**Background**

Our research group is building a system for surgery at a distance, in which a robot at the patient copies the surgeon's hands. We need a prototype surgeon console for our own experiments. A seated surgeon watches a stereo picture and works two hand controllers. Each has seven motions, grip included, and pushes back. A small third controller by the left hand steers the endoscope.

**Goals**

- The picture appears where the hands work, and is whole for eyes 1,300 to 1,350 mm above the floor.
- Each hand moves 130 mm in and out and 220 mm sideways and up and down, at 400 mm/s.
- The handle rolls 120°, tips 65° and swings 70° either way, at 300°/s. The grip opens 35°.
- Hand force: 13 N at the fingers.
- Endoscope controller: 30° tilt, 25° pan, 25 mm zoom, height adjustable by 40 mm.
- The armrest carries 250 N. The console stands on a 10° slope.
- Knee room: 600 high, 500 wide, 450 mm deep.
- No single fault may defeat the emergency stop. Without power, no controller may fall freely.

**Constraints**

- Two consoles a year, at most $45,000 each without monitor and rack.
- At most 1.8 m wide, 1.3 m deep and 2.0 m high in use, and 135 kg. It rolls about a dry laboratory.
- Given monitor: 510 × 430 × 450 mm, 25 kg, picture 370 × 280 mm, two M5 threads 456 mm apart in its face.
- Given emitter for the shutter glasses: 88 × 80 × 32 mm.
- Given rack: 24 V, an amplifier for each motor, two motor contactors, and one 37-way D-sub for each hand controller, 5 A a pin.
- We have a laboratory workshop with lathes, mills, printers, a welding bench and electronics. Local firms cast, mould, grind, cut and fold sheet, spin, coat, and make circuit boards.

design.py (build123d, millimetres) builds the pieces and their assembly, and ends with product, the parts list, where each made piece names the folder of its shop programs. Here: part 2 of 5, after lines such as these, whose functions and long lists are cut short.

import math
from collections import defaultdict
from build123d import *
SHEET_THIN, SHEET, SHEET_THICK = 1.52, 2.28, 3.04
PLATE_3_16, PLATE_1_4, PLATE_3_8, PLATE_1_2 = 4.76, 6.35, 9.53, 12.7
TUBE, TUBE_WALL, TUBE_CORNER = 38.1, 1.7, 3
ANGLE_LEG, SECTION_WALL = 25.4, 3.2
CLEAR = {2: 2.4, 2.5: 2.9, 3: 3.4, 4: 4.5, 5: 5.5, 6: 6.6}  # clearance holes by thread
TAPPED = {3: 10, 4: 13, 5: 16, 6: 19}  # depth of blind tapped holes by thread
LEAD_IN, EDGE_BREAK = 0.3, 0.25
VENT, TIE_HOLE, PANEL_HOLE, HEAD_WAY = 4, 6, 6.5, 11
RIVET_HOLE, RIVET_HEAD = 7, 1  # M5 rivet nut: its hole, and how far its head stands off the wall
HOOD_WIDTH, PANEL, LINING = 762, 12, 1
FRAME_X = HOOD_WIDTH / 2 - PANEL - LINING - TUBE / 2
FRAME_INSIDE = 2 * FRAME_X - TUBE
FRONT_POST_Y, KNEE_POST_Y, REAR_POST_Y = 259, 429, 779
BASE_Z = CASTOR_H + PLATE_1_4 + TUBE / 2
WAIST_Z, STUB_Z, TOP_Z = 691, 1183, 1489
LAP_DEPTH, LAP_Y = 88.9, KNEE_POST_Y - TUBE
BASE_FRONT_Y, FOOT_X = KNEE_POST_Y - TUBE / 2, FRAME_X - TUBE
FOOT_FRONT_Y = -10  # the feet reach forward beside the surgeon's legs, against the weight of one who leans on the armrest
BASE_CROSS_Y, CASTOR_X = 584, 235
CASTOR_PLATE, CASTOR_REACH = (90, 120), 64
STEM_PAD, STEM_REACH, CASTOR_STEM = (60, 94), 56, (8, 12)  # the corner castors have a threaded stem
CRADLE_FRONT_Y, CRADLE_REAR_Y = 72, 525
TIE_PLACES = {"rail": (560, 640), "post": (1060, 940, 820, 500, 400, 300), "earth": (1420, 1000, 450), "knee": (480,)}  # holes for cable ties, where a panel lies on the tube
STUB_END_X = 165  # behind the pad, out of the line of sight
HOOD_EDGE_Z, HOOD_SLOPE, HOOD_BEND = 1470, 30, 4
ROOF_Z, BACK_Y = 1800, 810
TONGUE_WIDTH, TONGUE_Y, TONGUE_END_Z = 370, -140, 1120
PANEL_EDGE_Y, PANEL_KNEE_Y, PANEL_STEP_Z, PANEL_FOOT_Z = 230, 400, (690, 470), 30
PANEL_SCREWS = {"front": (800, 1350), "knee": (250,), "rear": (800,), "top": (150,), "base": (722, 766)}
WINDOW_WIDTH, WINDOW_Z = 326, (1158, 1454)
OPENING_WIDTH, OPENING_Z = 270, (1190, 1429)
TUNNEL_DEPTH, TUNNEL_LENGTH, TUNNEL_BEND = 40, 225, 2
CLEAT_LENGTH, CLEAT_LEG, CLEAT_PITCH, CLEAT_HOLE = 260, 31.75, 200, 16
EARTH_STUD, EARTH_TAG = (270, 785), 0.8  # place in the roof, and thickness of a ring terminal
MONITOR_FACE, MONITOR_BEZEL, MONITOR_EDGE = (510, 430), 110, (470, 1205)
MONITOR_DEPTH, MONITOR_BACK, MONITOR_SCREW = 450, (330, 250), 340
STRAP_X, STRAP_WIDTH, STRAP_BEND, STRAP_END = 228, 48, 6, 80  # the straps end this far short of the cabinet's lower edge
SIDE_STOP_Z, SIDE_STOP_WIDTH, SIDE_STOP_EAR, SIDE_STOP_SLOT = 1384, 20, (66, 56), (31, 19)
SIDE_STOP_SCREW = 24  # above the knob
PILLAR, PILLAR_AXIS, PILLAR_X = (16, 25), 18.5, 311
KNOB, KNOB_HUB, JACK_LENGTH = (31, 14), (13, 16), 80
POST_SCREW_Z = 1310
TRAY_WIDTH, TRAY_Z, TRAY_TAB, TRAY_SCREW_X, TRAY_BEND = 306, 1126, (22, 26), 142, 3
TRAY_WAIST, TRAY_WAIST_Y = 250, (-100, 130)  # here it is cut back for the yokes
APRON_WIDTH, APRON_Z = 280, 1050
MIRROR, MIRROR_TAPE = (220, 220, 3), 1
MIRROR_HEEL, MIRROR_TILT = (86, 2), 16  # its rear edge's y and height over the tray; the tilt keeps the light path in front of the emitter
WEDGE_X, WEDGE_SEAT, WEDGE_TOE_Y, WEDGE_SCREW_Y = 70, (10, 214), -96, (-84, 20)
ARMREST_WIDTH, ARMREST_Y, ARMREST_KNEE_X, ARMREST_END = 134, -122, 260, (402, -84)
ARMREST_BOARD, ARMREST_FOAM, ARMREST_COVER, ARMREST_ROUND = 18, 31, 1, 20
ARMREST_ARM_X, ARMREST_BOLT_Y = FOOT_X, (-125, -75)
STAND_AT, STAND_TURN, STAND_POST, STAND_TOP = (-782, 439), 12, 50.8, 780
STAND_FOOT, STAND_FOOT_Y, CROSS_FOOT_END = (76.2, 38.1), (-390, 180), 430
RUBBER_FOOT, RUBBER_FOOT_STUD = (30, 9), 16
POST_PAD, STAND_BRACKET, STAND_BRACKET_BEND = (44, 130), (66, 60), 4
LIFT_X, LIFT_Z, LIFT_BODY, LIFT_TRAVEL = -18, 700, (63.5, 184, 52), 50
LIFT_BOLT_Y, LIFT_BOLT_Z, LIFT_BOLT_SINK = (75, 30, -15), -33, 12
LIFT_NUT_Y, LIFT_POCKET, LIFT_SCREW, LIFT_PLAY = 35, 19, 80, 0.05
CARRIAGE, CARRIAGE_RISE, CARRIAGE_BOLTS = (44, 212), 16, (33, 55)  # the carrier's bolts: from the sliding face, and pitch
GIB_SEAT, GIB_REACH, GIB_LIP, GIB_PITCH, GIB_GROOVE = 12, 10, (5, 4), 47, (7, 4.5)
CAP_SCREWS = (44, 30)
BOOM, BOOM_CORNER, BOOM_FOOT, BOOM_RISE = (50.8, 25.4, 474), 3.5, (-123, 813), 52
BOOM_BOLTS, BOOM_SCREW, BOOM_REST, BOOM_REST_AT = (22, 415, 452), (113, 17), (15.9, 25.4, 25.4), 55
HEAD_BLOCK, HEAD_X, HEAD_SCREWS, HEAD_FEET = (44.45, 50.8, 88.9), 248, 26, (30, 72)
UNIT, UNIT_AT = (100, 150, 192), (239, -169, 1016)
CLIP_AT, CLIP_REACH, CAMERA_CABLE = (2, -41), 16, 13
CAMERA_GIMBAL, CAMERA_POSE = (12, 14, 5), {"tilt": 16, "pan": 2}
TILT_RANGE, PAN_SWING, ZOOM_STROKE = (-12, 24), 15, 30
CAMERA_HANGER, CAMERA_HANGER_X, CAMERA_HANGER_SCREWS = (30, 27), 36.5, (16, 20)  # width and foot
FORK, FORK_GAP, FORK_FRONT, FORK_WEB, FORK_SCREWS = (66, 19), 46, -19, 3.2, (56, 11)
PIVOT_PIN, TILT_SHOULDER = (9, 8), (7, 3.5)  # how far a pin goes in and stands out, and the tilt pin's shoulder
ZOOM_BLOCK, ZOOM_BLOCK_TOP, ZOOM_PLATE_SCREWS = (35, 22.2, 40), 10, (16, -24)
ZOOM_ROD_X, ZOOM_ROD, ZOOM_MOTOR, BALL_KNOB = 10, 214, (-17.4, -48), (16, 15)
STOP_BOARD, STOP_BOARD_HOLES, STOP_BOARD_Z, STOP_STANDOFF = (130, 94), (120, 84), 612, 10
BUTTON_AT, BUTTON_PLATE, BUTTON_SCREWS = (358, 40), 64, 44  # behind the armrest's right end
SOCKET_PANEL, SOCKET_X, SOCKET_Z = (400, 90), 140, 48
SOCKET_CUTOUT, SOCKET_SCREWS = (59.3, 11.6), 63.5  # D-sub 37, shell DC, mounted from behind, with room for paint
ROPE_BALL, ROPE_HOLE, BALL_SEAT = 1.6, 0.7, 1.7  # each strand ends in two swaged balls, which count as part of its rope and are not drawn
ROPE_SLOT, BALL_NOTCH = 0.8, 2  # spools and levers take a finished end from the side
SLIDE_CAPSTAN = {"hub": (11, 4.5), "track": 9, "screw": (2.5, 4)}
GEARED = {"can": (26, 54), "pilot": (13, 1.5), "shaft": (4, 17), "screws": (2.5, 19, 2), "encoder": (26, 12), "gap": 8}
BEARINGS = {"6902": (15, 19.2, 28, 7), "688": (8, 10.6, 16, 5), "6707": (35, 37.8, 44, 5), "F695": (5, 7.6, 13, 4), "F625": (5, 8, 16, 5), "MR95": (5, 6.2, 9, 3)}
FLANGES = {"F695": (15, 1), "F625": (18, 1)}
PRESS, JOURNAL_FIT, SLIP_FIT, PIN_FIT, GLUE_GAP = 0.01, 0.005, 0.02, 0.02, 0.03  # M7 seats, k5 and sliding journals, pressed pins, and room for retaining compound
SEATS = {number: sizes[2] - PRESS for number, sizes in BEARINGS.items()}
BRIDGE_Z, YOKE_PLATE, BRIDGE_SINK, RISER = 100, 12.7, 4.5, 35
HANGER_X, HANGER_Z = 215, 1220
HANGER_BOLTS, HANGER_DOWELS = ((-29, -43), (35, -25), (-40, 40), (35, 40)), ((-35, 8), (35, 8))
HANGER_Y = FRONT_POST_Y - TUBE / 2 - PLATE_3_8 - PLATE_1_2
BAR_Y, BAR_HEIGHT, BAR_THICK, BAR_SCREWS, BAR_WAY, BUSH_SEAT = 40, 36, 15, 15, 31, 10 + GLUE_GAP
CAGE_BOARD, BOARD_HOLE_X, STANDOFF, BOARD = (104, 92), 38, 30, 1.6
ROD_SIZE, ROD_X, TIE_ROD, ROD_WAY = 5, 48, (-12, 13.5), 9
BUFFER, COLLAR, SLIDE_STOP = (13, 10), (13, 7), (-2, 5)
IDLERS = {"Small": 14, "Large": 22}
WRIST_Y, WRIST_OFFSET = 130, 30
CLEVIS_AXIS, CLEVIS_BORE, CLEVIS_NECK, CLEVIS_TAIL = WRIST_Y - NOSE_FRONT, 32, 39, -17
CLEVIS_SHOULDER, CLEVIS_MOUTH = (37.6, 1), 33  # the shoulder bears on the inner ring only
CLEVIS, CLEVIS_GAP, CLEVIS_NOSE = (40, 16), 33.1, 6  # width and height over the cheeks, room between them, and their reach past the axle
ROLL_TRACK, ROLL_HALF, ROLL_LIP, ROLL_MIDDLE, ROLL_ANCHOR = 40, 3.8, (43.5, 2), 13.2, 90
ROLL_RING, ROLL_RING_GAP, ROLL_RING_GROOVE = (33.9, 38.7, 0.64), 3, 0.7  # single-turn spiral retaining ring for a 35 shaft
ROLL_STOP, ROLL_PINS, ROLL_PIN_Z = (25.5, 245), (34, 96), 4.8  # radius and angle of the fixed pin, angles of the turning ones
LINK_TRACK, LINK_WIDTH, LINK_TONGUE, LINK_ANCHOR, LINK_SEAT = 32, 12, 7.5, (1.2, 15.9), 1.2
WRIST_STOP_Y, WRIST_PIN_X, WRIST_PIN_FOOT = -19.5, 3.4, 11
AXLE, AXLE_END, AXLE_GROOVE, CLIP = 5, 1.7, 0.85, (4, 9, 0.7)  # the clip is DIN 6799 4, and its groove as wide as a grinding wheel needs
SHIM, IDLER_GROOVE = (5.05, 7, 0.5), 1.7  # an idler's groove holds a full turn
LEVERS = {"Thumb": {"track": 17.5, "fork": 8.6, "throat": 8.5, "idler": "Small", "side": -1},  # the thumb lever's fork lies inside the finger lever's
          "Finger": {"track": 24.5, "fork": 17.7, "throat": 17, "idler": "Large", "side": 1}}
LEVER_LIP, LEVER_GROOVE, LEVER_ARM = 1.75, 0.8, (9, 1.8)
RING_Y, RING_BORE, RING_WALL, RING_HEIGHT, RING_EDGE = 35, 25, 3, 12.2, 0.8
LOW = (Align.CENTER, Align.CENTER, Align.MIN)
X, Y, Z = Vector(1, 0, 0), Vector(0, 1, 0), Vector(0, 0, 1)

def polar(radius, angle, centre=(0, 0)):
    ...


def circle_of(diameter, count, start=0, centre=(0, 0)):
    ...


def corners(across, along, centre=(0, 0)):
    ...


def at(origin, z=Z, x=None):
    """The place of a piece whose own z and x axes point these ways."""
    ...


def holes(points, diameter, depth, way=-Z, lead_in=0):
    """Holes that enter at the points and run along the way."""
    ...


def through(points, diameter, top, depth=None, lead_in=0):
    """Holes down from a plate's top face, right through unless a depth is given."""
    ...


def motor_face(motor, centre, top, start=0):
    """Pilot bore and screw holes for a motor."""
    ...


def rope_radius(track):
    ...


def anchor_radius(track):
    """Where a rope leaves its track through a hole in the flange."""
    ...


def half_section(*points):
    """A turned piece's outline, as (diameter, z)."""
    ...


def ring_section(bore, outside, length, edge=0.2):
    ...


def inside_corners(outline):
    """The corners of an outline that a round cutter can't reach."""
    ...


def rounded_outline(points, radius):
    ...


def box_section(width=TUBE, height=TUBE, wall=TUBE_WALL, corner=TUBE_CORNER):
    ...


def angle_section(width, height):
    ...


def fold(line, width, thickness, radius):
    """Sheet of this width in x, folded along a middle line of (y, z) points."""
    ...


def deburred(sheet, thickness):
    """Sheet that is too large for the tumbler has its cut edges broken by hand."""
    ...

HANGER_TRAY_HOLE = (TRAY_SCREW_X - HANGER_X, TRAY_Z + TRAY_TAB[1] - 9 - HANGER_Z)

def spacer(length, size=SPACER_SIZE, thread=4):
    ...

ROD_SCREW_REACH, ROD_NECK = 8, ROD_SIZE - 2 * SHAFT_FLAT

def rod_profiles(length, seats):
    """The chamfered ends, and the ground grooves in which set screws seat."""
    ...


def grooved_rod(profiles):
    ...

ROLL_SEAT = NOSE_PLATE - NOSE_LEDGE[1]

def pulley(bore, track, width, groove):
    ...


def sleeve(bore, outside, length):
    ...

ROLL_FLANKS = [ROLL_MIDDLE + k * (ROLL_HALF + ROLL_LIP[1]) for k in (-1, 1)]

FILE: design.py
def make_clevis():
    """Journal, roll drum and fork in one, round its z axis. The six strands of the wrist's tendons pass straight through it."""
    journal, lip, top = BEARINGS["6707"][0] - SLIP_FIT, ROLL_LIP[0], CLEVIS_AXIS + CLEVIS_NOSE
    (back, floor), low, high = ROLL_FLANKS, ROLL_MIDDLE - ROLL_HALF, ROLL_MIDDLE + ROLL_HALF
    groove = -ROLL_SEAT - ROLL_RING_GROOVE
    with BuildPart() as clevis:
        revolve(half_section((CLEVIS_BORE, CLEVIS_TAIL), (journal - 1, CLEVIS_TAIL), (journal, CLEVIS_TAIL + 0.5), (journal, groove), (ROLL_RING[0], groove), (ROLL_RING[0], -ROLL_SEAT),
                             (journal, -ROLL_SEAT), (journal, 0), (CLEVIS_SHOULDER[0], 0), CLEVIS_SHOULDER, (CLEVIS_NECK, CLEVIS_SHOULDER[1]), (CLEVIS_NECK, back), (lip, back), (lip, low),
                             (ROLL_TRACK, low), (ROLL_TRACK, high), (lip, high), (lip, floor), (CLEVIS_MOUTH, floor), (CLEVIS_MOUTH, back), (CLEVIS_BORE, back)))
        with BuildSketch(Plane.XY.offset(floor)):
            with GridLocations((CLEVIS[0] + CLEVIS_GAP) / 2, 0, 2, 1):
                RectangleRounded((CLEVIS[0] - CLEVIS_GAP) / 2, CLEVIS[1], 1)
        extrude(amount=top - floor)
        holes([(CLEVIS[0] / 2, 0, CLEVIS_AXIS + z) for z in (0, WRIST_STOP_Y)], AXLE, CLEVIS[0], -X)
        through([polar(anchor_radius(ROLL_TRACK), -ROLL_ANCHOR)], ROPE_HOLE, floor, floor - back)
        for angle in ROLL_PINS:
            holes([(*polar(CLEVIS_NECK / 2, -angle), ROLL_PIN_Z)], 3 - PIN_FIT, 6, -Vector(polar(1, -angle)))
    return clevis.part


def make_wrist_link():
    """Its hub is the pitch drum, and its tongue carries the levers' axle. Each pitch strand goes through the tongue, to a ball on the far side."""
    half, (x, y) = LINK_WIDTH / 2, LINK_ANCHOR
    with BuildPart() as link:
        with BuildSketch(Plane.YZ) as outline:
            Circle(LINK_TRACK / 2)
            Rectangle(WRIST_OFFSET, LINK_TONGUE, align=(Align.MIN, Align.CENTER))
            fillet(outline.vertices().filter_by_position(Axis.X, 1, LINK_TRACK / 2), 2.5)
        extrude(amount=half, both=True)
        with Locations((0, WRIST_OFFSET)):
            Cylinder(half, LINK_TONGUE)
        holes([(half, 0, 0)], SEATS["F695"], LINK_WIDTH, -X, LEAD_IN)  # for two F695 bearings
        holes([(0, WRIST_OFFSET, LINK_TONGUE / 2)], AXLE, LINK_TONGUE, lead_in=LEAD_IN)
        for k in (-1, 1):
            holes([(k * WRIST_PIN_X, 0, k * LINK_TRACK / 2)], 3 - PIN_FIT, LINK_TRACK / 2 - WRIST_PIN_FOOT + 0.7, -k * Z)
            holes([(-k * x, y, k * LINK_TONGUE)], ROPE_HOLE, 2 * LINK_TONGUE, -k * Z)
            holes([(-k * x, y, -k * LINK_SEAT)], BALL_SEAT, LINK_TONGUE, -k * Z)
    return link.part


LINK_FLANK = LINK_WIDTH / 2 + FLANGES["F695"][1]


def make_wrist_sleeve():
    """Stands between the inner rings in the link."""
    return sleeve(AXLE + 0.1, SHIM[1], 2 * (LINK_FLANK - BEARINGS["F695"][3]))


def make_small_idler():
    return pulley(SEATS["MR95"], IDLERS["Small"], BEARINGS["MR95"][3], IDLER_GROOVE)


def make_large_idler():
    return pulley(SEATS["MR95"], IDLERS["Large"], BEARINGS["MR95"][3], IDLER_GROOVE)


IDLER_PITCH = SHIM[2] + BEARINGS["MR95"][3]


def make_idler_spacer():
    """Stands between the outer idler's bearing and the clevis's cheek."""
    length = CLEVIS_GAP / 2 - 0.05 - LINK_FLANK - len(IDLERS) * IDLER_PITCH
    with BuildPart() as ring:
        Cylinder(SHIM[1] / 2, length, align=LOW)
        through([(0, 0)], AXLE + 0.1, length)
    return ring.part


def lever_face(sizes):
    return sizes["fork"] / 2 + BEARINGS["F695"][3]


WRIST_CLIP, LEVER_CLIP = CLEVIS[0] / 2, lever_face(LEVERS["Finger"])


def axle_profile(clip):
    """An axle that slides into its bores, with its clips this far from its middle."""
    size, back = AXLE - SLIP_FIT, clip + AXLE_GROOVE
    end = [(size, clip), (CLIP[0], clip), (CLIP[0], back), (size, back), (size, back + AXLE_END - LEAD_IN), (size - 2 * LEAD_IN, back + AXLE_END)]
    return [(d, -z) for d, z in reversed(end)] + end


def axle(clip):
    profile = axle_profile(clip)
    with BuildPart() as pin:
        revolve(half_section((0, profile[0][1]), *profile, (0, profile[-1][1])))
    return pin.part


def make_wrist_axle():
    return axle(WRIST_CLIP)


def make_lever_axle():
    return axle(LEVER_CLIP)


RING_AT = (RING_BORE / 2 + RING_WALL, RING_Y)


def lever_anchor(k):
    """Angle of the ball's notch in the upper (1) or lower (-1) cheek."""
    return 90 + 50 * k


def lever_notch(sizes, k):
    """Centres of the notch's inner and outer end."""
    inner = rope_radius(sizes["track"]) + (BALL_NOTCH - ROPE_BALL) / 2
    return [polar(radius, lever_anchor(k)) for radius in (inner, inner + LEVER_LIP + BALL_NOTCH / 2)]


def lever(sizes):
    """A fork with a ring on its +x side. Each cheek is a drum for one strand, whose ball slips into a notch in the rim."""
    track, face, level = sizes["track"], lever_face(sizes), rope_radius(IDLERS[sizes["idler"]])
    drum, (width, thick), (flange, sunk) = track / 2 + LEVER_LIP, LEVER_ARM, FLANGES["F695"]
    with BuildSketch() as outline:
        Circle(drum)
        Rectangle(width, RING_Y, align=Align.MIN)
        with Locations(RING_AT):
            Circle(RING_AT[0])
        fillet(inside_corners(outline), 3.5)
    with BuildPart() as fork:
        extrude(outline.sketch, RING_HEIGHT / 2, both=True)
        with BuildSketch():
            add(outline.sketch)
            Circle(sizes["throat"] + 6, mode=Mode.INTERSECT)
        extrude(amount=sizes["fork"] / 2 + thick, both=True)
        Cylinder(drum, 2 * face)
        with Locations((0, sizes["throat"] - RING_Y / 2)):
            Box(RING_Y, RING_Y, sizes["fork"], mode=Mode.SUBTRACT)
        for k in (-1, 1):
            groove = corners(2 * LEVER_LIP, LEVER_GROOVE, (track + LEVER_LIP, k * level))
            revolve(half_section(*groove[:2], *groove[:1:-1]), mode=Mode.SUBTRACT)
            holes([(0, 0, k * face)], SEATS["F695"], face, -k * Z)  # for an F695 bearing, with its flange sunk
            holes([(0, 0, k * face)], flange + 0.2, sunk, -k * Z)
            with BuildSketch(Plane.XY.offset(k * face)):
                SlotCenterPoint(*reversed(lever_notch(sizes, k)), BALL_NOTCH)
            extrude(amount=k * (level - ROPE_BALL / 2 - face), mode=Mode.SUBTRACT)
            holes([(*RING_AT, k * RING_HEIGHT / 2)], RING_BORE, RING_HEIGHT / 2, -k * Z, RING_EDGE)
    return fork.part


def make_thumb_lever():
    return lever(LEVERS["Thumb"])


def make_finger_lever():
    return lever(LEVERS["Finger"])


# ---------------------------------------------------------------- welded frame


def frame_tube(length, side_nuts=(), top_nuts=(), bolt_holes=(), ties=()):
    """Square tube along z: holes for rivet nuts in its +x and +y walls, M6 bolts that bear inside its +y wall, and holes for cable ties or else a vent."""
    with BuildPart() as tube:
        extrude(box_section(), length)
        if ties:
            for k in (-1, 1):
                holes([(0, k * TUBE / 2, z) for z in ties], TIE_HOLE, TUBE_WALL, -k * Y, LEAD_IN)
        else:
            holes([(0, -TUBE / 2, length / 2 + 12)], VENT, TUBE_WALL, Y)
        if side_nuts:
            holes([(TUBE / 2, 0, z) for z in side_nuts], RIVET_HOLE, TUBE_WALL, -X)
        if top_nuts:
            holes([(0, TUBE / 2, z) for z in top_nuts], RIVET_HOLE, TUBE_WALL, -Y)
        if bolt_holes:
            holes([(0, TUBE / 2, z) for z in bolt_holes], CLEAR[6], TUBE_WALL, -Y)
            holes([(0, -TUBE / 2, z) for z in bolt_holes], HEAD_WAY, TUBE_WALL, Y)
    return tube.part


POST_FOOT, WAIST_TOP, POST_HEAD = BASE_Z + TUBE / 2, WAIST_Z + TUBE / 2, TOP_Z - TUBE / 2
FRAME_BACK, TOP_FRONT, ARMREST_ARM_FRONT = REAR_POST_Y + TUBE / 2, CRADLE_FRONT_Y - TUBE / 2, ARMREST_BOLT_Y[0] - 20
BUTTON_BOLTS = [(ARMREST_ARM_X, BUTTON_AT[1] + k * BUTTON_SCREWS / 2) for k in (-1, 1)]


def make_base_rail():
    return frame_tube(FRAME_BACK - BASE_FRONT_Y, [y - BASE_FRONT_Y for y in PANEL_SCREWS["base"]])


def make_front_foot():
    return frame_tube(BASE_CROSS_Y - TUBE / 2 - FOOT_FRONT_Y)


def make_cross_rail():
    return frame_tube(FRAME_INSIDE)


def make_drilled_cross_rail():
    return frame_tube(FRAME_INSIDE, top_nuts=[FRAME_INSIDE / 2 + side * STRAP_X for side in (-1, 1)])


def make_knee_post():
    return frame_tube(WAIST_Z - TUBE / 2 - POST_FOOT, [z - POST_FOOT for z in PANEL_SCREWS["knee"]], ties=[z - POST_FOOT for z in TIE_PLACES["knee"]])


def make_rear_post():
    return frame_tube(POST_HEAD - POST_FOOT, [z - POST_FOOT for z in PANEL_SCREWS["rear"]], ties=[z - POST_FOOT for z in TIE_PLACES["post"] + TIE_PLACES["earth"]])


def front_post(inward, side_nuts, top_nuts):
    with BuildPart() as post:
        add(frame_tube(POST_HEAD - WAIST_TOP, [z - WAIST_TOP for z in side_nuts], [z - WAIST_TOP for z in top_nuts]))
        holes([inward * (TUBE / 2) + Z * (POST_SCREW_Z - WAIST_TOP)], RIVET_HOLE, TUBE_WALL, -inward)
    return post.part


def make_right_front_post():
    return front_post(-Y, [SIDE_STOP_Z + SIDE_STOP_SCREW], PANEL_SCREWS["front"])


def make_left_front_post():
    return front_post(-X, PANEL_SCREWS["front"], [SIDE_STOP_Z + SIDE_STOP_SCREW])


def make_waist_rail():
    return frame_tube(REAR_POST_Y - FRONT_POST_Y)


def make_upper_rail():
    return frame_tube(REAR_POST_Y - FRONT_POST_Y - TUBE, ties=[y - FRONT_POST_Y - TUBE / 2 for y in TIE_PLACES["rail"]])


def make_top_rail():
    return frame_tube(FRAME_BACK - TOP_FRONT, [y - TOP_FRONT for y in PANEL_SCREWS["top"]])


def make_master_stub():
    return frame_tube(FRAME_INSIDE / 2 - STUB_END_X)


def make_armrest_arm():
    """Either arm can take the stop button's plate."""
    return frame_tube(KNEE_POST_Y + TUBE / 2 - ARMREST_ARM_FRONT, top_nuts=[y - ARMREST_ARM_FRONT for _, y in BUTTON_BOLTS], bolt_holes=[y - ARMREST_ARM_FRONT for y in ARMREST_BOLT_Y])


def plain_tube(width, height, length):
    with BuildPart() as tube:
        extrude(box_section(width, height), length)
    return tube.part


def make_lap_rail():
    """The side panels cover its ends."""
    return plain_tube(TUBE, LAP_DEPTH, 2 * FRAME_X + TUBE)


def make_saddle():
    """Sits astride the cradle rail, and takes the lower edge of the monitor's cabinet."""
    front, rear, top = CRADLE_REAR_Y - TUBE / 2 - 0.2, CRADLE_REAR_Y + TUBE / 2 + 0.2, STUB_Z + TUBE / 2
    lip, horn = polar(24, 180 - HOOD_SLOPE, MONITOR_EDGE), polar(70, 90 - HOOD_SLOPE, MONITOR_EDGE)
    with BuildPart() as saddle:
        with BuildSketch():
            add(rounded_outline([(lip[0] - 4, top - 16), (rear + 16, top - 16), (rear + 16, horn[1]), horn, MONITOR_EDGE, (lip[0] - 4, lip[1] + 4 * math.tan(math.radians(HOOD_SLOPE)))], 4))
            Polygon((front, top), (front, STUB_Z), (rear, STUB_Z), (rear, top), align=None, mode=Mode.SUBTRACT)
        extrude(amount=PLATE_3_8)
    return saddle.part


def make_board_bar():
    with BuildPart() as bar:
        with BuildSketch():
            RectangleRounded(14, STOP_BOARD[1] + 4, 3)
        extrude(amount=PLATE_1_4)
        through([(0, k * STOP_BOARD_HOLES[1] / 2) for k in (-1, 1)], 3, PLATE_1_4)
    return bar.part


def make_stop_board():
    with BuildPart() as board:
        Box(*STOP_BOARD, BOARD, align=LOW)
        through(corners(*STOP_BOARD_HOLES), 3.2, BOARD)
    return board.part


def make_master_pad():
    """It is turned over for the left side."""
    with BuildPart() as pad:  # four M6 and two 5 mm dowels
        extrude(rounded_outline([(-52, -60), (47, -34), (47, 52), (-52, 52)], 6), PLATE_3_8)
        through(HANGER_BOLTS, 6, PLATE_3_8)
        through(HANGER_DOWELS, 5 - PIN_FIT, PLATE_3_8)
    return pad.part


def make_castor_pad():
    """The castor's axis is its z axis; the rail lies on its +y end."""
    with BuildPart() as pad:
        with BuildSketch():
            with Locations((0, CASTOR_REACH + 12 - CASTOR_PLATE[1] / 2)):
                RectangleRounded(*CASTOR_PLATE, 8)
        extrude(amount=PLATE_1_4)
        through(corners(CASTOR_BOLTS, CASTOR_BOLTS), CLEAR[6], PLATE_1_4)
    return pad.part


def make_stem_pad():
    with BuildPart() as pad:
        with BuildSketch():
            with Locations((0, STEM_REACH + 16 - STEM_PAD[1] / 2)):
                RectangleRounded(*STEM_PAD, 8)
        extrude(amount=PLATE_1_4)
        through([(0, 0)], CASTOR_STEM[0], PLATE_1_4)
    return pad.part


def make_socket_panel():
    with BuildPart() as panel:
        with BuildSketch():
            with Locations((0, SOCKET_PANEL[1] / 2 - 15)):
                RectangleRounded(*SOCKET_PANEL, 5)
            with Locations((-SOCKET_X, SOCKET_Z), (SOCKET_X, SOCKET_Z)):
                RectangleRounded(*SOCKET_CUTOUT, 3.3, mode=Mode.SUBTRACT)
                SlotCenterToCenter(SOCKET_SCREWS, 3.2, mode=Mode.SUBTRACT)  # the screws' holes open into the cut-out
        extrude(amount=SHEET_THIN)
        chamfer([edge for face in panel.faces().filter_by(Axis.Z) for edge in face.outer_wire().edges()], EDGE_BREAK)  # by hand
    return panel.part


# ---------------------------------------------------------------- panels, hood and window

SLOPE_UP, SLOPE_IN = Vector(0, *polar(1, 90 - HOOD_SLOPE)), Vector(0, *polar(1, -HOOD_SLOPE))


def slope_y(z, inside=0):
    """y of the hood's sloping face at this height, or of a plane so far inside it."""
    return (z - HOOD_EDGE_Z) * math.tan(math.radians(HOOD_SLOPE)) + inside / math.cos(math.radians(HOOD_SLOPE))


def kink(inside):
    y = TONGUE_Y + inside
    return y, HOOD_EDGE_Z + (y - slope_y(HOOD_EDGE_Z, inside)) / math.tan(math.radians(HOOD_SLOPE))


HOOD_LINE = [(TONGUE_Y + SHEET / 2, TONGUE_END_Z), kink(SHEET / 2), (slope_y(ROOF_Z - SHEET / 2, SHEET / 2), ROOF_Z - SHEET / 2), (BACK_Y, ROOF_Z - SHEET / 2)]
WINDOW_LINE = [(TONGUE_Y - SHEET_THICK / 2, WINDOW_Z[0]), kink(-SHEET_THICK / 2), (slope_y(WINDOW_Z[1], -SHEET_THICK / 2), WINDOW_Z[1])]
TUNNEL_LINE = [(side * (OPENING_WIDTH + SHEET_THIN) / 2, z) for side, z in ((-1, -TUNNEL_LENGTH), (-1, SHEET_THIN / 2), (1, SHEET_THIN / 2), (1, -TUNNEL_LENGTH))]
OPENING_TOP = Vector(0, slope_y(OPENING_Z[1]), OPENING_Z[1])
CLEATS = [(Vector(0, slope_y(1650, SHEET), 1650), SLOPE_UP, SLOPE_IN), (Vector(0, 600, ROOF_Z - SHEET), Y, -Z)]  # middle, along, inward
CLEAT_SCREWS = [tuple(middle + along * (k * CLEAT_PITCH / 2) + inward * CLEAT_HOLE)[1:] for middle, along, inward in CLEATS for k in (-1, 1)]
FRAME_SCREWS = {**{(y, z): post for y, post in ((FRONT_POST_Y, "front"), (KNEE_POST_Y, "knee"), (REAR_POST_Y, "rear")) for z in PANEL_SCREWS[post]},
                **{(y, z): rail for z, rail in ((TOP_Z, "top"), (BASE_Z, "base")) for y in PANEL_SCREWS[rail]}}
STAND_SCREWS = [(y, BASE_Z) for y in PANEL_SCREWS["base"]]


def window_opening():
    """Cuts the opening square to both faces of the tongue."""
    outer, inner = (tuple(OPENING_TOP + SLOPE_IN * d)[1:] for d in (-20, 20))
    with BuildSketch(Plane.YZ, mode=Mode.PRIVATE) as room:
        Polygon((TONGUE_Y - 40, OPENING_Z[0]), (inner[0], OPENING_Z[0]), inner, outer, align=None)
    extrude(room.sketch, OPENING_WIDTH / 2, both=True, mode=Mode.SUBTRACT)


def hood_sheet():
    with BuildPart() as hood:
        fold(HOOD_LINE, HOOD_WIDTH, SHEET, HOOD_BEND)
        with BuildSketch(Plane(origin=(0, 0, HOOD_EDGE_Z), x_dir=X, z_dir=-SLOPE_UP)):  # cut back beside the tongue, for the masters
            with Locations(*[(side * (TONGUE_WIDTH + HOOD_WIDTH) / 2, 0) for side in (-1, 1)]):
                Rectangle(HOOD_WIDTH, 300)
        extrude(amount=500, mode=Mode.SUBTRACT)
        window_opening()
        through([EARTH_STUD], 4, ROOF_Z, SHEET)
    return hood.part


def make_hood():
    return deburred(hood_sheet(), SHEET)


def window_sheet():
    with BuildPart() as frame:
        fold(WINDOW_LINE, WINDOW_WIDTH, SHEET_THICK, HOOD_BEND + SHEET)
        window_opening()
    return frame.part


def make_window_frame():
    return deburred(window_sheet(), SHEET_THICK)


def make_window_tunnel():
    """Its top shields the screen from direct view."""
    with BuildPart() as tunnel:
        fold(TUNNEL_LINE, TUNNEL_DEPTH, SHEET_THIN, TUNNEL_BEND)
    return tunnel.part


def make_hood_cleat():
    with BuildPart() as cleat:
        extrude(angle_section(ANGLE_LEG, CLEAT_LEG), CLEAT_LENGTH / 2, both=True)
        holes([(0, CLEAT_HOLE, k * CLEAT_PITCH / 2) for k in (-1, 1)], RIVET_HOLE, SECTION_WALL, X)
    return cleat.part


def side_outline(inside):
    """The console's side, up to this far inside the hood's skin."""
    top = ROOF_Z - inside
    with BuildSketch() as outline:
        Polygon((PANEL_KNEE_Y, PANEL_FOOT_Z), (BACK_Y, PANEL_FOOT_Z), (BACK_Y, top), (slope_y(top, inside), top), (slope_y(HOOD_EDGE_Z, inside), HOOD_EDGE_Z),
                (PANEL_EDGE_Y, HOOD_EDGE_Z), (PANEL_EDGE_Y, PANEL_STEP_Z[0]), (PANEL_KNEE_Y, PANEL_STEP_Z[1]), align=None)
        fillet(outline.vertices().group_by(Axis.Y)[-1].sort_by(Axis.X)[0], HOOD_BEND + 2)
    return outline.sketch


def make_side_panel():
    with BuildPart() as panel:
        extrude(side_outline(SHEET), PANEL)
        through([*FRAME_SCREWS, *CLEAT_SCREWS], PANEL_HOLE, PANEL)
    return panel.part


def make_side_lining():
    """Black felt keeps stray light off the mirror. It leaves the rivet nuts' heads free, so that no screw clamps it."""
    with BuildPart() as lining:
        extrude(side_outline(SHEET + CLEAT_LEG + 2), LINING)
        through(FRAME_SCREWS, HEAD_WAY + 2, LINING)
    return lining.part


def make_button_plate():
    """The button's axis is its z axis."""
    reach = BUTTON_AT[0] - ARMREST_ARM_X + 12
    with BuildPart() as plate:
        with BuildSketch():
            with Locations(((BUTTON_PLATE / 2 - reach) / 2, 0)):
                RectangleRounded(BUTTON_PLATE / 2 + reach, BUTTON_PLATE, 6)
        extrude(amount=PLATE_3_16)
        through([(0, 0)], 22.3, PLATE_3_16)  # IEC 60947-5-1 panel hole
        through([(x - BUTTON_AT[0], y - BUTTON_AT[1]) for x, y in BUTTON_BOLTS], CLEAR[5], PLATE_3_16)
    return plate.part

# ---------------------------------------------------------------- monitor cradle and mirror

MONITOR_PLACE = at(Vector(0, *MONITOR_EDGE) - SLOPE_IN * (MONITOR_FACE[1] / 2), SLOPE_UP, X)
STRAP_FRONT_Y = CRADLE_FRONT_Y + TUBE / 2 + RIVET_HEAD


def strap_line():
    end, front_y = Vector(0, *MONITOR_EDGE) - SLOPE_IN * STRAP_END - SLOPE_UP * (PLATE_3_16 / 2), STRAP_FRONT_Y + PLATE_3_16 / 2
    front = end + SLOPE_IN * ((front_y - end.Y) / SLOPE_IN.Y)
    return [(front_y, TOP_Z + 15), (front.Y, front.Z), (end.Y, end.Z)]


MONITOR_BOLT = Vector(0, *MONITOR_EDGE) - SLOPE_IN * MONITOR_SCREW - SLOPE_UP * PLATE_3_16


def strap_sheet():
    """Holds up the upper end of the monitor's face."""
    with BuildPart() as strap:
        fold(strap_line(), STRAP_WIDTH, PLATE_3_16, STRAP_BEND)
        holes([(0, STRAP_FRONT_Y, TOP_Z)], PANEL_HOLE, PLATE_3_16, Y)
        holes([MONITOR_BOLT], PANEL_HOLE, PLATE_3_16, SLOPE_UP)
    return strap.part


def make_cradle_strap():
    return deburred(strap_sheet(), PLATE_3_16)


def make_pillar_nut():
    """The nut of the monitor's jack screw, and of the stand's lead screw."""
    with BuildPart() as pillar:
        revolve(ring_section(0, *PILLAR, 0.8))
        holes([(0, 0, 0)], 5, 12, Z)
        holes([(PILLAR[0] / 2, 0, PILLAR_AXIS)], 6, PILLAR[0], -X)
    return pillar.part


def make_jack_knob():
    (size, thick), (hub, reach) = KNOB, KNOB_HUB
    with BuildPart() as knob:
        revolve(half_section((0, 0), (hub - 1, 0), (hub, 0.5), (hub, reach - 3), (hub + 6, reach), (size - 3, reach), (size, reach + 1.5), (size, reach + thick - 1.5), (size - 3, reach + thick), (0, reach + thick)))
        holes([(0, 0, 0)], 6, TAPPED[6], Z)
    return knob.part


def make_side_stop():
    """Slides against the monitor's flank and is clamped by its screw."""
    reach, half, (ear, high) = FRAME_X - MONITOR_FACE[0] / 2, SIDE_STOP_WIDTH / 2, SIDE_STOP_EAR
    with BuildPart() as stop:
        with BuildSketch():
            add(rounded_outline([(-reach, -half), (ear - reach, -half), (ear - reach, SIDE_STOP_SCREW - half), (16, SIDE_STOP_SCREW - half), (16, high - half), (-reach, high - half)], 3))
            with Locations((0, SIDE_STOP_SCREW)):
                SlotOverall(16, CLEAR[5], mode=Mode.SUBTRACT)
            with Locations((SIDE_STOP_SLOT[0] - reach, SIDE_STOP_SLOT[1])):
                SlotOverall(30, CLEAR[6], rotation=90, mode=Mode.SUBTRACT)
        extrude(amount=PLATE_3_16)
        through([(PILLAR_X - FRAME_X, 0)], CLEAR[5], PLATE_3_16)
    return stop.part


APRON_Y = TONGUE_Y + 1.5 * SHEET + 1
TRAY_LINE = [(APRON_Y, APRON_Z), (APRON_Y, TRAY_Z - SHEET / 2), (HANGER_Y - SHEET / 2, TRAY_Z - SHEET / 2), (HANGER_Y - SHEET / 2, TRAY_Z + TRAY_TAB[1])]
TONGUE_SCREWS = [(side * CLEAT_PITCH / 2, TONGUE_Y + SHEET + CLEAT_HOLE) for side in (-1, 1)]
WEDGE_SCREWS = [(side * WEDGE_X, y) for side in (-1, 1) for y in WEDGE_SCREW_Y]
MIRROR_PLACE = Pos(0, MIRROR_HEEL[0], TRAY_Z + MIRROR_HEEL[1]) * Rot(X=-MIRROR_TILT)


def tray_sheet():
    with BuildPart() as tray:
        fold(TRAY_LINE, TRAY_WIDTH, SHEET, TRAY_BEND)
        with Locations((0, HANGER_Y, TRAY_Z)):  # only two tabs stand up, beside the line of sight, and no edge hangs over the hands
            Box(TRAY_WIDTH - 2 * TRAY_TAB[0], 24, 3 * TRAY_TAB[1], mode=Mode.SUBTRACT)
        for width, (front, rear) in ((APRON_WIDTH, (TONGUE_Y, TRAY_WAIST_Y[0])), (TRAY_WAIST, TRAY_WAIST_Y)):
            with Locations(*[(side * TRAY_WIDTH / 2, (front + rear) / 2, TRAY_Z) for side in (-1, 1)]):
                Box(TRAY_WIDTH - width, rear - front, 3 * (TRAY_Z - APRON_Z), mode=Mode.SUBTRACT)
        through(WEDGE_SCREWS, CLEAR[3], TRAY_Z, SHEET)
        holes([(side * TRAY_SCREW_X, HANGER_Y, HANGER_Z + HANGER_TRAY_HOLE[1]) for side in (-1, 1)], PANEL_HOLE, SHEET, -Y)
        with BuildSketch(Plane.XY.offset(TRAY_Z)):  # slots take up the hood's bending tolerance
            with Locations(*TONGUE_SCREWS):
                SlotOverall(9, 6, rotation=90)
        extrude(amount=-SHEET, mode=Mode.SUBTRACT)
    return tray.part


def make_mirror_tray():
    return deburred(tray_sheet(), SHEET)


def make_mirror_wedge():
    """It stands on its x axis, and its nose reaches over the hood's cleat."""
    heel, nose = (polar(along, 180 - MIRROR_TILT, MIRROR_HEEL) for along in WEDGE_SEAT)
    front, rear = WEDGE_SCREW_Y[0] + 8, WEDGE_SCREW_Y[1] - 8
    with BuildPart() as wedge:
        with BuildSketch():
            add(rounded_outline([(WEDGE_TOE_Y, 0), (heel[0], 0), heel, nose, (nose[0], nose[1] - 8), (WEDGE_TOE_Y, 25)], 1.5))
            add(rounded_outline([(front, 8), (rear, 8), (rear, 15), (front, 40)], 3), mode=Mode.SUBTRACT)
        extrude(amount=PLATE_3_8)
        holes([(y, 0, PLATE_3_8 / 2) for y in WEDGE_SCREW_Y], 3, TAPPED[3], Y)
    return wedge.part


def make_mirror_pad():
    with BuildPart() as pad:  # adhesive foam
        Box(PLATE_3_8, WEDGE_SEAT[1] - WEDGE_SEAT[0] - 4, MIRROR_TAPE, align=LOW)
    return pad.part


# ---------------------------------------------------------------- armrest

ARMREST_BOLTS = [(side * ARMREST_ARM_X, y) for side in (-1, 1) for y in ARMREST_BOLT_Y]


def armrest_outline(inset):
    with BuildSketch() as outline:
        with BuildLine() as middle:
            FilletPolyline((-ARMREST_END[0], ARMREST_END[1]), (-ARMREST_KNEE_X, ARMREST_Y), (ARMREST_KNEE_X, ARMREST_Y), ARMREST_END, radius=120)
        SlotArc(middle.wire(), ARMREST_WIDTH - 2 * inset)
    return outline.sketch


def cushion(inset, height, radius):
    with BuildPart() as pad:
        extrude(armrest_outline(inset), height, dir=Z)
        fillet(pad.edges().group_by(Axis.Z)[-1], radius)
    return pad.part


def make_armrest_board():
    with BuildPart() as board:
        extrude(armrest_outline(ARMREST_COVER), ARMREST_BOARD, dir=Z)
        through(ARMREST_BOLTS, INSERT_HOLE, ARMREST_BOARD)
    return board.part


def make_armrest_foam():
    return cushion(ARMREST_COVER, ARMREST_FOAM, ARMREST_ROUND)


def make_armrest_cover():
    with BuildPart() as cover:  # glued round the board's edge and trimmed there, not tucked under
        add(cushion(0, ARMREST_BOARD + ARMREST_FOAM + ARMREST_COVER, ARMREST_ROUND + ARMREST_COVER))
        add(cushion(ARMREST_COVER, ARMREST_BOARD + ARMREST_FOAM, ARMREST_ROUND), mode=Mode.SUBTRACT)
    return cover.part


# ---------------------------------------------------------------- side stand

STAND_FOOT_TOP = RUBBER_FOOT[1] + RIVET_HEAD + STAND_FOOT[1]
LIFT_Y = -STAND_POST / 2 - PLATE_3_8 - LIFT_BODY[0] / 2
LIFT_TONGUE = LIFT_BODY[0] - 2 * PLATE_1_2
CARRIAGE_THICK = LIFT_TONGUE - LIFT_PLAY
CARRIER_BACK = LIFT_Y - CARRIAGE_THICK / 2
BOOM_BACK = CARRIER_BACK - PLATE_3_8
GIB_SCREW_Y = [(k - 1.5) * GIB_PITCH for k in range(4)]
CAP_HOLES = corners(*CAP_SCREWS, (0, (LIFT_BODY[2] + GIB_SEAT) / 2))
CARRIER_BOLTS = [(-CARRIAGE_BOLTS[0], k * CARRIAGE_BOLTS[1] - 25) for k in (-1, 0, 1)]
HEAD_Z = UNIT_AT[2] + UNIT[1] / 2 + PLATE_1_4 + HEAD_BLOCK[1] / 2


def foot_tube(length, nuts):
    """Lies flat, with holes for the rubber feet's rivet nuts in its +y wall."""
    with BuildPart() as tube:
        extrude(box_section(*STAND_FOOT), length)
        holes([(0, STAND_FOOT[1] / 2, z) for z in nuts], RIVET_HOLE, TUBE_WALL, -Y)
    return tube.part


def make_stand_foot():
    return foot_tube(STAND_FOOT_Y[1] - STAND_FOOT_Y[0], [STAND_FOOT[0] / 2])


def make_cross_foot():
    return foot_tube(CROSS_FOOT_END + STAND_FOOT[0] / 2, [STAND_FOOT[0] / 2, CROSS_FOOT_END])


def make_side_post():
    return plain_tube(STAND_POST, STAND_POST, STAND_TOP - STAND_FOOT_TOP)


STAND_BRACKET_LINE = [(STAND_BRACKET[1], STAND_FOOT_TOP + SHEET_THICK / 2), (SHEET_THICK / 2, STAND_FOOT_TOP + SHEET_THICK / 2), (SHEET_THICK / 2, BASE_Z + 16)]
STAND_BRACKET_Y = sum(PANEL_SCREWS["base"]) / 2


def make_stand_bracket():
    """The cross foot ends in this, under two of the side panel's screws, so that the camera's handle keeps its place by the left hand."""
    with BuildPart() as bracket:
        fold(STAND_BRACKET_LINE, STAND_BRACKET[0], SHEET_THICK, STAND_BRACKET_BEND)
        with BuildSketch(Plane.XZ):  # slots take up an uneven floor
            with Locations(*[(y - STAND_BRACKET_Y, z) for y, z in STAND_SCREWS]):
                SlotOverall(14, CLEAR[5], rotation=90)
        extrude(amount=-SHEET_THICK, mode=Mode.SUBTRACT)
    return bracket.part


def make_post_pad():
    with BuildPart() as pad:
        with BuildSketch():
            with Locations((0, LIFT_BOLT_Y[1])):
                RectangleRounded(*POST_PAD, 4)
        extrude(amount=PLATE_3_8)
        through([(LIFT_X - LIFT_BOLT_Z, y) for y in LIFT_BOLT_Y], 6, PLATE_3_8)
    return pad.part


def make_lift_body():
    """The lead screw hangs from its top, and the ends of the pocket stop the nut."""
    width, length, depth = LIFT_BODY
    with BuildPart() as body:
        Box(*LIFT_BODY, align=(Align.CENTER, Align.CENTER, Align.MAX))
        with GridLocations(width, 0, 2, 1):  # seats for the gibs
            Box(2 * PLATE_1_2, length, 2 * GIB_SEAT, mode=Mode.SUBTRACT)
        with BuildSketch():
            with Locations((0, LIFT_NUT_Y)):
                SlotOverall(LIFT_TRAVEL + PILLAR[0], LIFT_POCKET, rotation=90)
        extrude(amount=-PILLAR[1] - 1, mode=Mode.SUBTRACT)
        for k in (-1, 1):
            holes([(k * LIFT_TONGUE / 2, y, -GIB_SEAT / 2) for y in GIB_SCREW_Y], 4, TAPPED[4], -k * X)
        front = [(width / 2, y, LIFT_BOLT_Z) for y in LIFT_BOLT_Y]
        holes(front, CLEAR[6], width, -X)
        holes(front, HEAD_WAY, LIFT_BOLT_SINK, -X)
        holes([(0, length / 2, -PILLAR_AXIS)], 6.2, length / 2 - LIFT_NUT_Y, -Y)
        holes([(0, length / 2, -PILLAR_AXIS)], HEAD_WAY, 6.1, -Y)
        holes([(x, length / 2, -z) for x, z in CAP_HOLES], 4, TAPPED[4], -Y)
    return body.part


def make_lift_cap():
    """Keeps the lead screw's head in its seat, and lets the key through."""
    with BuildPart() as cap:
        with BuildSketch():
            with Locations((0, (LIFT_BODY[2] + 0.5) / 2)):
                RectangleRounded(LIFT_BODY[0], LIFT_BODY[2] - 0.5, 2)
        extrude(amount=PLATE_1_4)
        through(CAP_HOLES, CLEAR[4], PLATE_1_4)
        through([(0, PILLAR_AXIS)], CLEAR[6], PLATE_1_4)
    return cap.part


def make_lift_gib():
    """Its lip runs in the carriage's groove."""
    screws = [(GIB_SEAT / 2, y) for y in GIB_SCREW_Y]
    with BuildPart() as gib:
        with Locations((-GIB_REACH, 0)):
            Box(GIB_REACH + GIB_SEAT, LIFT_BODY[1], PLATE_1_2, align=(Align.MIN, Align.CENTER, Align.MIN))
            Box(GIB_LIP[0], LIFT_BODY[1], PLATE_1_2 + GIB_LIP[1], align=(Align.MIN, Align.CENTER, Align.MIN))
        through(screws, CLEAR[4], PLATE_1_2)
        holes([(*p, 0) for p in screws], 8, BRIDGE_SINK, Z)
    return gib.part


GROOVE_X = GIB_LIP[0] - GIB_REACH + LIFT_PLAY - GIB_GROOVE[0] / 2
PILLAR_WEB = 12


def make_lift_carriage():
    """Its sliding face lies on x = 0."""
    with BuildPart() as carriage:
        with Locations((0, CARRIAGE_RISE)):
            Box(*CARRIAGE, CARRIAGE_THICK, align=(Align.MAX, Align.CENTER, Align.MIN))
        with Locations(*[(GROOVE_X, CARRIAGE_RISE, z) for z in (0, CARRIAGE_THICK)]):
            Box(GIB_GROOVE[0], CARRIAGE[1], 2 * GIB_GROOVE[1], mode=Mode.SUBTRACT)
        through(CARRIER_BOLTS, 6, CARRIAGE_THICK, TAPPED[6])
        seat = [(-CARRIAGE[0], LIFT_NUT_Y, CARRIAGE_THICK / 2)]
        holes(seat, CLEAR[5], CARRIAGE[0], X)
        holes(seat, 10, CARRIAGE[0] - PILLAR_WEB, X)
    return carriage.part


def boom_point(along, across=0):
    return polar(across, BOOM_RISE + 90, polar(along, BOOM_RISE, BOOM_FOOT))


REST_POINT = boom_point(BOOM_REST_AT, -(BOOM[0] + BOOM_REST[1]) / 2)


def make_boom_rest():
    """Bears the boom while its screws go in."""
    with BuildPart() as rest:
        Box(*BOOM_REST, align=LOW)
        holes([(0, 0, 0)], 6, TAPPED[6], Z)
    return rest.part


def make_boom_carrier():
    left, right, foot = -112, LIFT_X - 22, LIFT_Z - 95
    with BuildPart() as carrier:
        extrude(rounded_outline([(left, foot), (right, foot), (right, REST_POINT[1]), boom_point(104, -22), boom_point(124, 4), boom_point(124, 24), boom_point(0, 24), boom_point(0, 12), (-156, 782), (left, 736)], 4.2), PLATE_3_8)
        through([boom_point(BOOM_BOLTS[0])], 6, PLATE_3_8)
        through([boom_point(*BOOM_SCREW)], 5, PLATE_3_8)
        through([REST_POINT, *[(LIFT_X + x, LIFT_Z + z) for x, z in CARRIER_BOLTS]], CLEAR[6], PLATE_3_8)
    return carrier.part


def make_boom():
    with BuildPart() as boom:
        extrude(box_section(*BOOM[:2], SECTION_WALL, BOOM_CORNER), BOOM[2])
        holes([(0, BOOM[1] / 2, s) for s in BOOM_BOLTS], CLEAR[6], SECTION_WALL, -Y)
        holes([(0, -BOOM[1] / 2, s) for s in BOOM_BOLTS], HEAD_WAY, SECTION_WALL, Y)
        holes([(-BOOM_SCREW[1], -BOOM[1] / 2, BOOM_SCREW[0])], CLEAR[5], BOOM[1], Y)
    return boom.part


HEAD_BOLTS = [(HEAD_X, HEAD_Z + k * HEAD_SCREWS / 2) for k in (-1, 1)]


def make_head_link():
    right, low, high = HEAD_X + HEAD_BLOCK[0] / 2, HEAD_Z - HEAD_BLOCK[1] / 2, HEAD_Z + HEAD_BLOCK[1] / 2
    with BuildPart() as link:
        extrude(rounded_outline([boom_point(402, -22), (176, low), (right, low), (right, high), (205, high), boom_point(470, -22), boom_point(470, 22), boom_point(402, 22)], 4), PLATE_3_8)
        through([boom_point(s) for s in BOOM_BOLTS[1:]], 6, PLATE_3_8)
        through(HEAD_BOLTS, CLEAR[6], PLATE_3_8)
    return link.part


def make_head_block():
    """Reaches forward from the link, and the camera master hangs under it."""
    with BuildPart() as block:
        Box(*HEAD_BLOCK, align=LOW)
        holes([(0, k * HEAD_SCREWS / 2, 0) for k in (-1, 1)], 6, TAPPED[6], Z)
        holes([(0, -HEAD_BLOCK[1] / 2, z) for z in HEAD_FEET], 5, TAPPED[5], Y)
    return block.part


# ---------------------------------------------------------------- camera master

UNIT_SPACERS = corners(UNIT[0] - 14, UNIT[1] - 14)
UNIT_LID_SCREWS = 50
LID_BOLTS = [(HEAD_X - UNIT_AT[0], BOOM_BACK - z - UNIT_AT[1]) for z in HEAD_FEET]
HANGER_FEET = corners(2 * (CAMERA_HANGER_X + CAMERA_HANGER_SCREWS[1]), CAMERA_HANGER_SCREWS[0], CAMERA_GIMBAL[:2])
LID_TIE = (-60, CLIP_AT[1] + CLIP_REACH)


def make_unit_plate():
    with BuildPart() as plate:
        with BuildSketch():
            RectangleRounded(*UNIT[:2], 3)
            RectangleRounded(UNIT[0] - 26, UNIT[1] - 34, 10, mode=Mode.SUBTRACT)
        extrude(amount=PLATE_1_4)
        through(UNIT_SPACERS, CLEAR[4], PLATE_1_4, lead_in=2.25)
        holes([(k * UNIT_LID_SCREWS / 2, UNIT[1] / 2, PLATE_1_4 / 2) for k in (-1, 1)], 3, TAPPED[3], -Y)
    return plate.part


def make_unit_spacer():
    return spacer(UNIT[2])


def make_unit_lid():
    with BuildPart() as lid:
        with BuildSketch():
            RectangleRounded(UNIT[2] + 2 * PLATE_1_4 + 2, UNIT[0], 3)
        extrude(amount=PLATE_1_4)
        through(corners(UNIT[2] + PLATE_1_4, UNIT_LID_SCREWS), CLEAR[3], PLATE_1_4)
        through(LID_BOLTS + circle_of(CAMERA_CABLE + 4, 2, 90, LID_TIE), CLEAR[5], PLATE_1_4)
        through(HANGER_FEET, 4, PLATE_1_4)
        through([CLIP_AT], 5, PLATE_1_4)
    return lid.part


CAMERA_HANGER_TOP = UNIT[1] / 2 - CAMERA_GIMBAL[2]
CAMERA_HANGER_LINE = [(SHEET_THICK / 2, -CAMERA_HANGER[0] / 2), (SHEET_THICK / 2, CAMERA_HANGER_TOP - SHEET_THICK / 2), (CAMERA_HANGER[1], CAMERA_HANGER_TOP - SHEET_THICK / 2)]
GEARED_SCREW_X = [k * GEARED["screws"][1] / 2 for k in (-1, 1)]


def make_camera_hanger():
    """The bore takes the tilt motor's pilot on one side of the gimbal, and an F695 bearing on the other."""
    with BuildPart() as hanger:
        fold(CAMERA_HANGER_LINE, CAMERA_HANGER[0], SHEET_THICK, HOOD_BEND)
        holes([(0, 0, 0)], SEATS["F695"], SHEET_THICK, Y)
        holes([(x, 0, 0) for x in GEARED_SCREW_X], CLEAR[2.5], SHEET_THICK, Y)
        through([(k * CAMERA_HANGER_SCREWS[0] / 2, CAMERA_HANGER_SCREWS[1]) for k in (-1, 1)], CLEAR[4], CAMERA_HANGER_TOP, SHEET_THICK)
    return hanger.part


FORK_BACK = ZOOM_BLOCK[1] / 2 + 1.1
TILT_MOTOR_X = -CAMERA_HANGER_X - SHEET_THICK
FLAT_MIDDLE = GEARED["gap"] + 3


def make_camera_fork():
    """Its arms lie on the tilt axis, and its web carries the pan motor."""
    half, high = FORK[0] / 2, FORK[1] / 2
    with BuildPart() as fork:
        with BuildSketch() as outline:
            with Locations((0, FORK_FRONT)):
                Rectangle(FORK[0], FORK_BACK - FORK_FRONT, align=(Align.CENTER, Align.MIN))
            fillet(outline.vertices().group_by(Axis.Y)[0], 4)
            with Locations((0, FORK_FRONT + FORK_WEB)):
                RectangleRounded(FORK_GAP, FORK[0], 6, align=(Align.CENTER, Align.MIN), mode=Mode.SUBTRACT)
        extrude(amount=high, both=True)
        holes([(0, FORK_FRONT, 0)], GEARED["pilot"][0], FORK_WEB, Y)
        holes([(x, FORK_FRONT, 0) for x in GEARED_SCREW_X], CLEAR[2.5], FORK_WEB, Y)
        holes([(-half, 0, 0)], GEARED["shaft"][0], half, X)
        holes([(half, 0, 0)], AXLE - PIN_FIT, half, -X, LEAD_IN)
        through([(TILT_MOTOR_X + FLAT_MIDDLE, 0)], 3, high)
        holes([(x, FORK_BACK, z) for x, z in corners(*FORK_SCREWS)], 3, 8, -Y)
    return fork.part


def make_pivot_pin():
    """Lies in the far end of the bore that takes a motor's shaft, and runs in an F695 bearing."""
    (stem, reach), size, journal = PIVOT_PIN, GEARED["shaft"][0] + PIN_FIT, AXLE - SLIP_FIT
    with BuildPart() as pin:
        revolve(half_section((0, -stem), (size - 2 * LEAD_IN, -stem), (size, LEAD_IN - stem), (size, 0), (journal, 0), (journal, reach - LEAD_IN), (journal - 2 * LEAD_IN, reach), (0, reach)))
    return pin.part


def make_tilt_pin():
    """Pressed into the fork up to its shoulder. Its bearing slides on, so no force goes through the tilt motor."""
    (stem, reach), (shoulder, step), journal = PIVOT_PIN, TILT_SHOULDER, AXLE - SLIP_FIT
    with BuildPart() as pin:
        revolve(half_section((0, -stem), (AXLE - 2 * LEAD_IN, -stem), (AXLE, LEAD_IN - stem), (AXLE, 0), (shoulder, 0), (shoulder, step),
                             (journal, step), (journal, reach - LEAD_IN), (journal - 2 * LEAD_IN, reach), (0, reach)))
    return pin.part


def make_fork_bar():
    """Closes the fork, and carries the pan axis's rear bearing."""
    with BuildPart() as bar:
        with BuildSketch():
            RectangleRounded(*FORK, 2)
        extrude(amount=SHEET_THICK)
        through([(0, 0)], SEATS["F695"], SHEET_THICK)
        through(corners(*FORK_SCREWS), CLEAR[3], SHEET_THICK)
    return bar.part


ZOOM_RODS = [(k * ZOOM_ROD_X, 0) for k in (-1, 1)]
ZOOM_PLATE_HOLES = [(k * ZOOM_PLATE_SCREWS[0] / 2, ZOOM_PLATE_SCREWS[1]) for k in (-1, 1)]
ZOOM_MOTOR_X = -ZOOM_BLOCK[0] / 2 - SHEET_THICK
ZOOM_ANCHOR = (ZOOM_MOTOR_X + GEARED["gap"] + SLIDE_CAPSTAN["hub"][1] + SLIDE_CAPSTAN["track"] / 2, ZOOM_MOTOR[0] + 5)


def make_zoom_block():
    width, thick, length = ZOOM_BLOCK
    with BuildPart() as block:
        with Locations((0, 0, ZOOM_BLOCK_TOP - length)):
            Box(*ZOOM_BLOCK, align=LOW)
        through(ZOOM_RODS, BUSH_SEAT, ZOOM_BLOCK_TOP, length, LEAD_IN)  # for two LM5 ball bushes each
        holes([(0, -thick / 2, 0)], GEARED["shaft"][0], thick, Y, LEAD_IN)
        through([(0, FORK_FRONT + FLAT_MIDDLE)], 3, ZOOM_BLOCK_TOP)
        holes([(-width / 2, *p) for p in ZOOM_PLATE_HOLES], 3, TAPPED[3], X)
    return block.part


def make_zoom_plate():
    (y, z), half, top = ZOOM_MOTOR, GEARED["can"][0] / 2 + 1, ZOOM_PLATE_SCREWS[1] + 5
    with BuildPart() as plate:
        extrude(rounded_outline([(13, top), (-13, top), (y - half, z + half), (y - half, z - half), (y + half, z - half), (13, top - 12)], 4), SHEET_THICK)
        through(ZOOM_PLATE_HOLES, CLEAR[3], SHEET_THICK)
        motor_face(GEARED, ZOOM_MOTOR, SHEET_THICK, 90)
    return plate.part


ZOOM_TOP = ZOOM_BLOCK_TOP + ZOOM_STROKE / 2 + BUFFER[1] + PLATE_3_8
ZOOM_COLLAR_Z = ZOOM_BLOCK_TOP - ZOOM_BLOCK[2] - ZOOM_STROKE / 2 - BUFFER[1]
ZOOM_FOOT = ZOOM_TOP - ZOOM_ROD
ZOOM_PROFILES = rod_profiles(ZOOM_ROD, (PLATE_3_8 / 2, ZOOM_COLLAR_Z - COLLAR[1] / 2 - ZOOM_FOOT, ZOOM_ROD - PLATE_3_8 / 2))


def make_zoom_rod():
    return grooved_rod(ZOOM_PROFILES)


def make_zoom_bar():
    """Joins the two rods at each end, and anchors the rope."""
    half, (x, y) = ZOOM_ROD_X + 5.5, ZOOM_ANCHOR
    with BuildPart() as bar:
        extrude(rounded_outline([(half, ROD_SCREW_REACH), (-half, ROD_SCREW_REACH), (-half, -5), (x - 4, y - 4.5), (x + 4, y - 4.5), (half, -5)], 3), PLATE_3_8)
        through(ZOOM_RODS, ROD_SIZE + 0.02, PLATE_3_8, lead_in=LEAD_IN)
        holes([(x, ROD_SCREW_REACH, PLATE_3_8 / 2) for x, _ in ZOOM_RODS], 3, ROD_SCREW_REACH, -Y)
        through([ZOOM_ANCHOR], 3, PLATE_3_8)
        through([(0, 0)], CLEAR[4], PLATE_3_8)
    return bar.part


# ---------------------------------------------------------------- bought parts

CAP_HEADS = {2: (3.8, 1.5), 2.5: (4.5, 2), 3: (5.5, 2.5), 4: (7, 3), 5: (8.5, 4), 6: (10, 5)}  # head and key by thread
PITCHES = {2: 0.4, 2.5: 0.45, 3: 0.5, 4: 0.7, 5: 0.8, 6: 1, 8: 1.25}
WASHER = (4.3, 9, 0.8)  # bore, outside, thickness
LOCK_WASHER, SCREW_FLANGES = (5.3, 10, 0.6), {3: 6.9, 4: 9.4, 5: 11.8}
NUTS = {3: (5.5, 2.4, 4), 4: (7, 3.2, 5), 6: (10, 5.2, 7)}  # across flats, height, and height with a nylon insert
DOWEL_LEADS = {3: 0.5, 4: 0.63, 5: 0.8}
TIE_MOUNT = 4.5
INSERT_SIZE, INSERT_HOLE, INSERT_LENGTH, INSERT_FLANGE = 9, 8, 10.8, (14, 1.2)


def hexagon(across_flats, z):
    with BuildSketch(Plane.XY.offset(z), mode=Mode.PRIVATE) as outline:
        RegularPolygon(across_flats / 2, 6, major_radius=False)
    return outline.sketch


def make_cap_screw(thread, length, vent=0, cross_hole=0):
    head, key = CAP_HEADS[thread]
    with BuildPart() as screw:
        revolve(half_section((vent, -length), (0.76 * thread, -length), (thread, 0.12 * thread - length), (thread, 0), (head, 0), (head, 0.9 * thread), (head - 0.2 * thread, thread), (vent, thread)))
        extrude(hexagon(key, 0.45 * thread), thread, mode=Mode.SUBTRACT)
        if cross_hole:
            holes([(thread, 0, -cross_hole)], cross_hole, 2 * thread, -X)
    return screw.part


def make_button_screw(thread, length, flange=None):
    dome = [(1.9, 0), (1.9, 0.08), (1.72, 0.22), (1.32, 0.42), (0.76, 0.55), (0, 0.55)]  # in threads
    with BuildPart() as screw:
        revolve(half_section((0, -length), (0.76 * thread, -length), (thread, 0.12 * thread - length), (thread, 0), *[(d * thread, z * thread) for d, z in dome]))
        if flange:
            Cylinder(flange / 2, 0.2 * thread, align=LOW)
        extrude(hexagon((thread + 1) / 2, 0.2 * thread), thread, mode=Mode.SUBTRACT)
    return screw.part


def make_flush_screw(length):
    with BuildPart() as screw:
        revolve(half_section((0, -length), (3.1, -length), (4, 0.5 - length), (4, -2.48), (8.96, 0), (0, 0)))
        extrude(hexagon(2.5, -1.5), 2, mode=Mode.SUBTRACT)
    return screw.part


def make_set_screw(thread, length):
    with BuildPart() as screw:
        revolve(half_section((0, -length), (0.76 * thread, -length), (thread, 0.12 * thread - length), (thread, 0), (0, 0)))
        extrude(hexagon(thread / 2, -1.2), 2, mode=Mode.SUBTRACT)
    return screw.part


def make_stud(thread, length):
    with BuildPart() as stud:
        with Locations((0, 0, -length)):
            Cylinder(thread / 2, length, align=LOW)
        chamfer(stud.edges().filter_by(GeomType.CIRCLE), 0.12 * thread)
    return stud.part
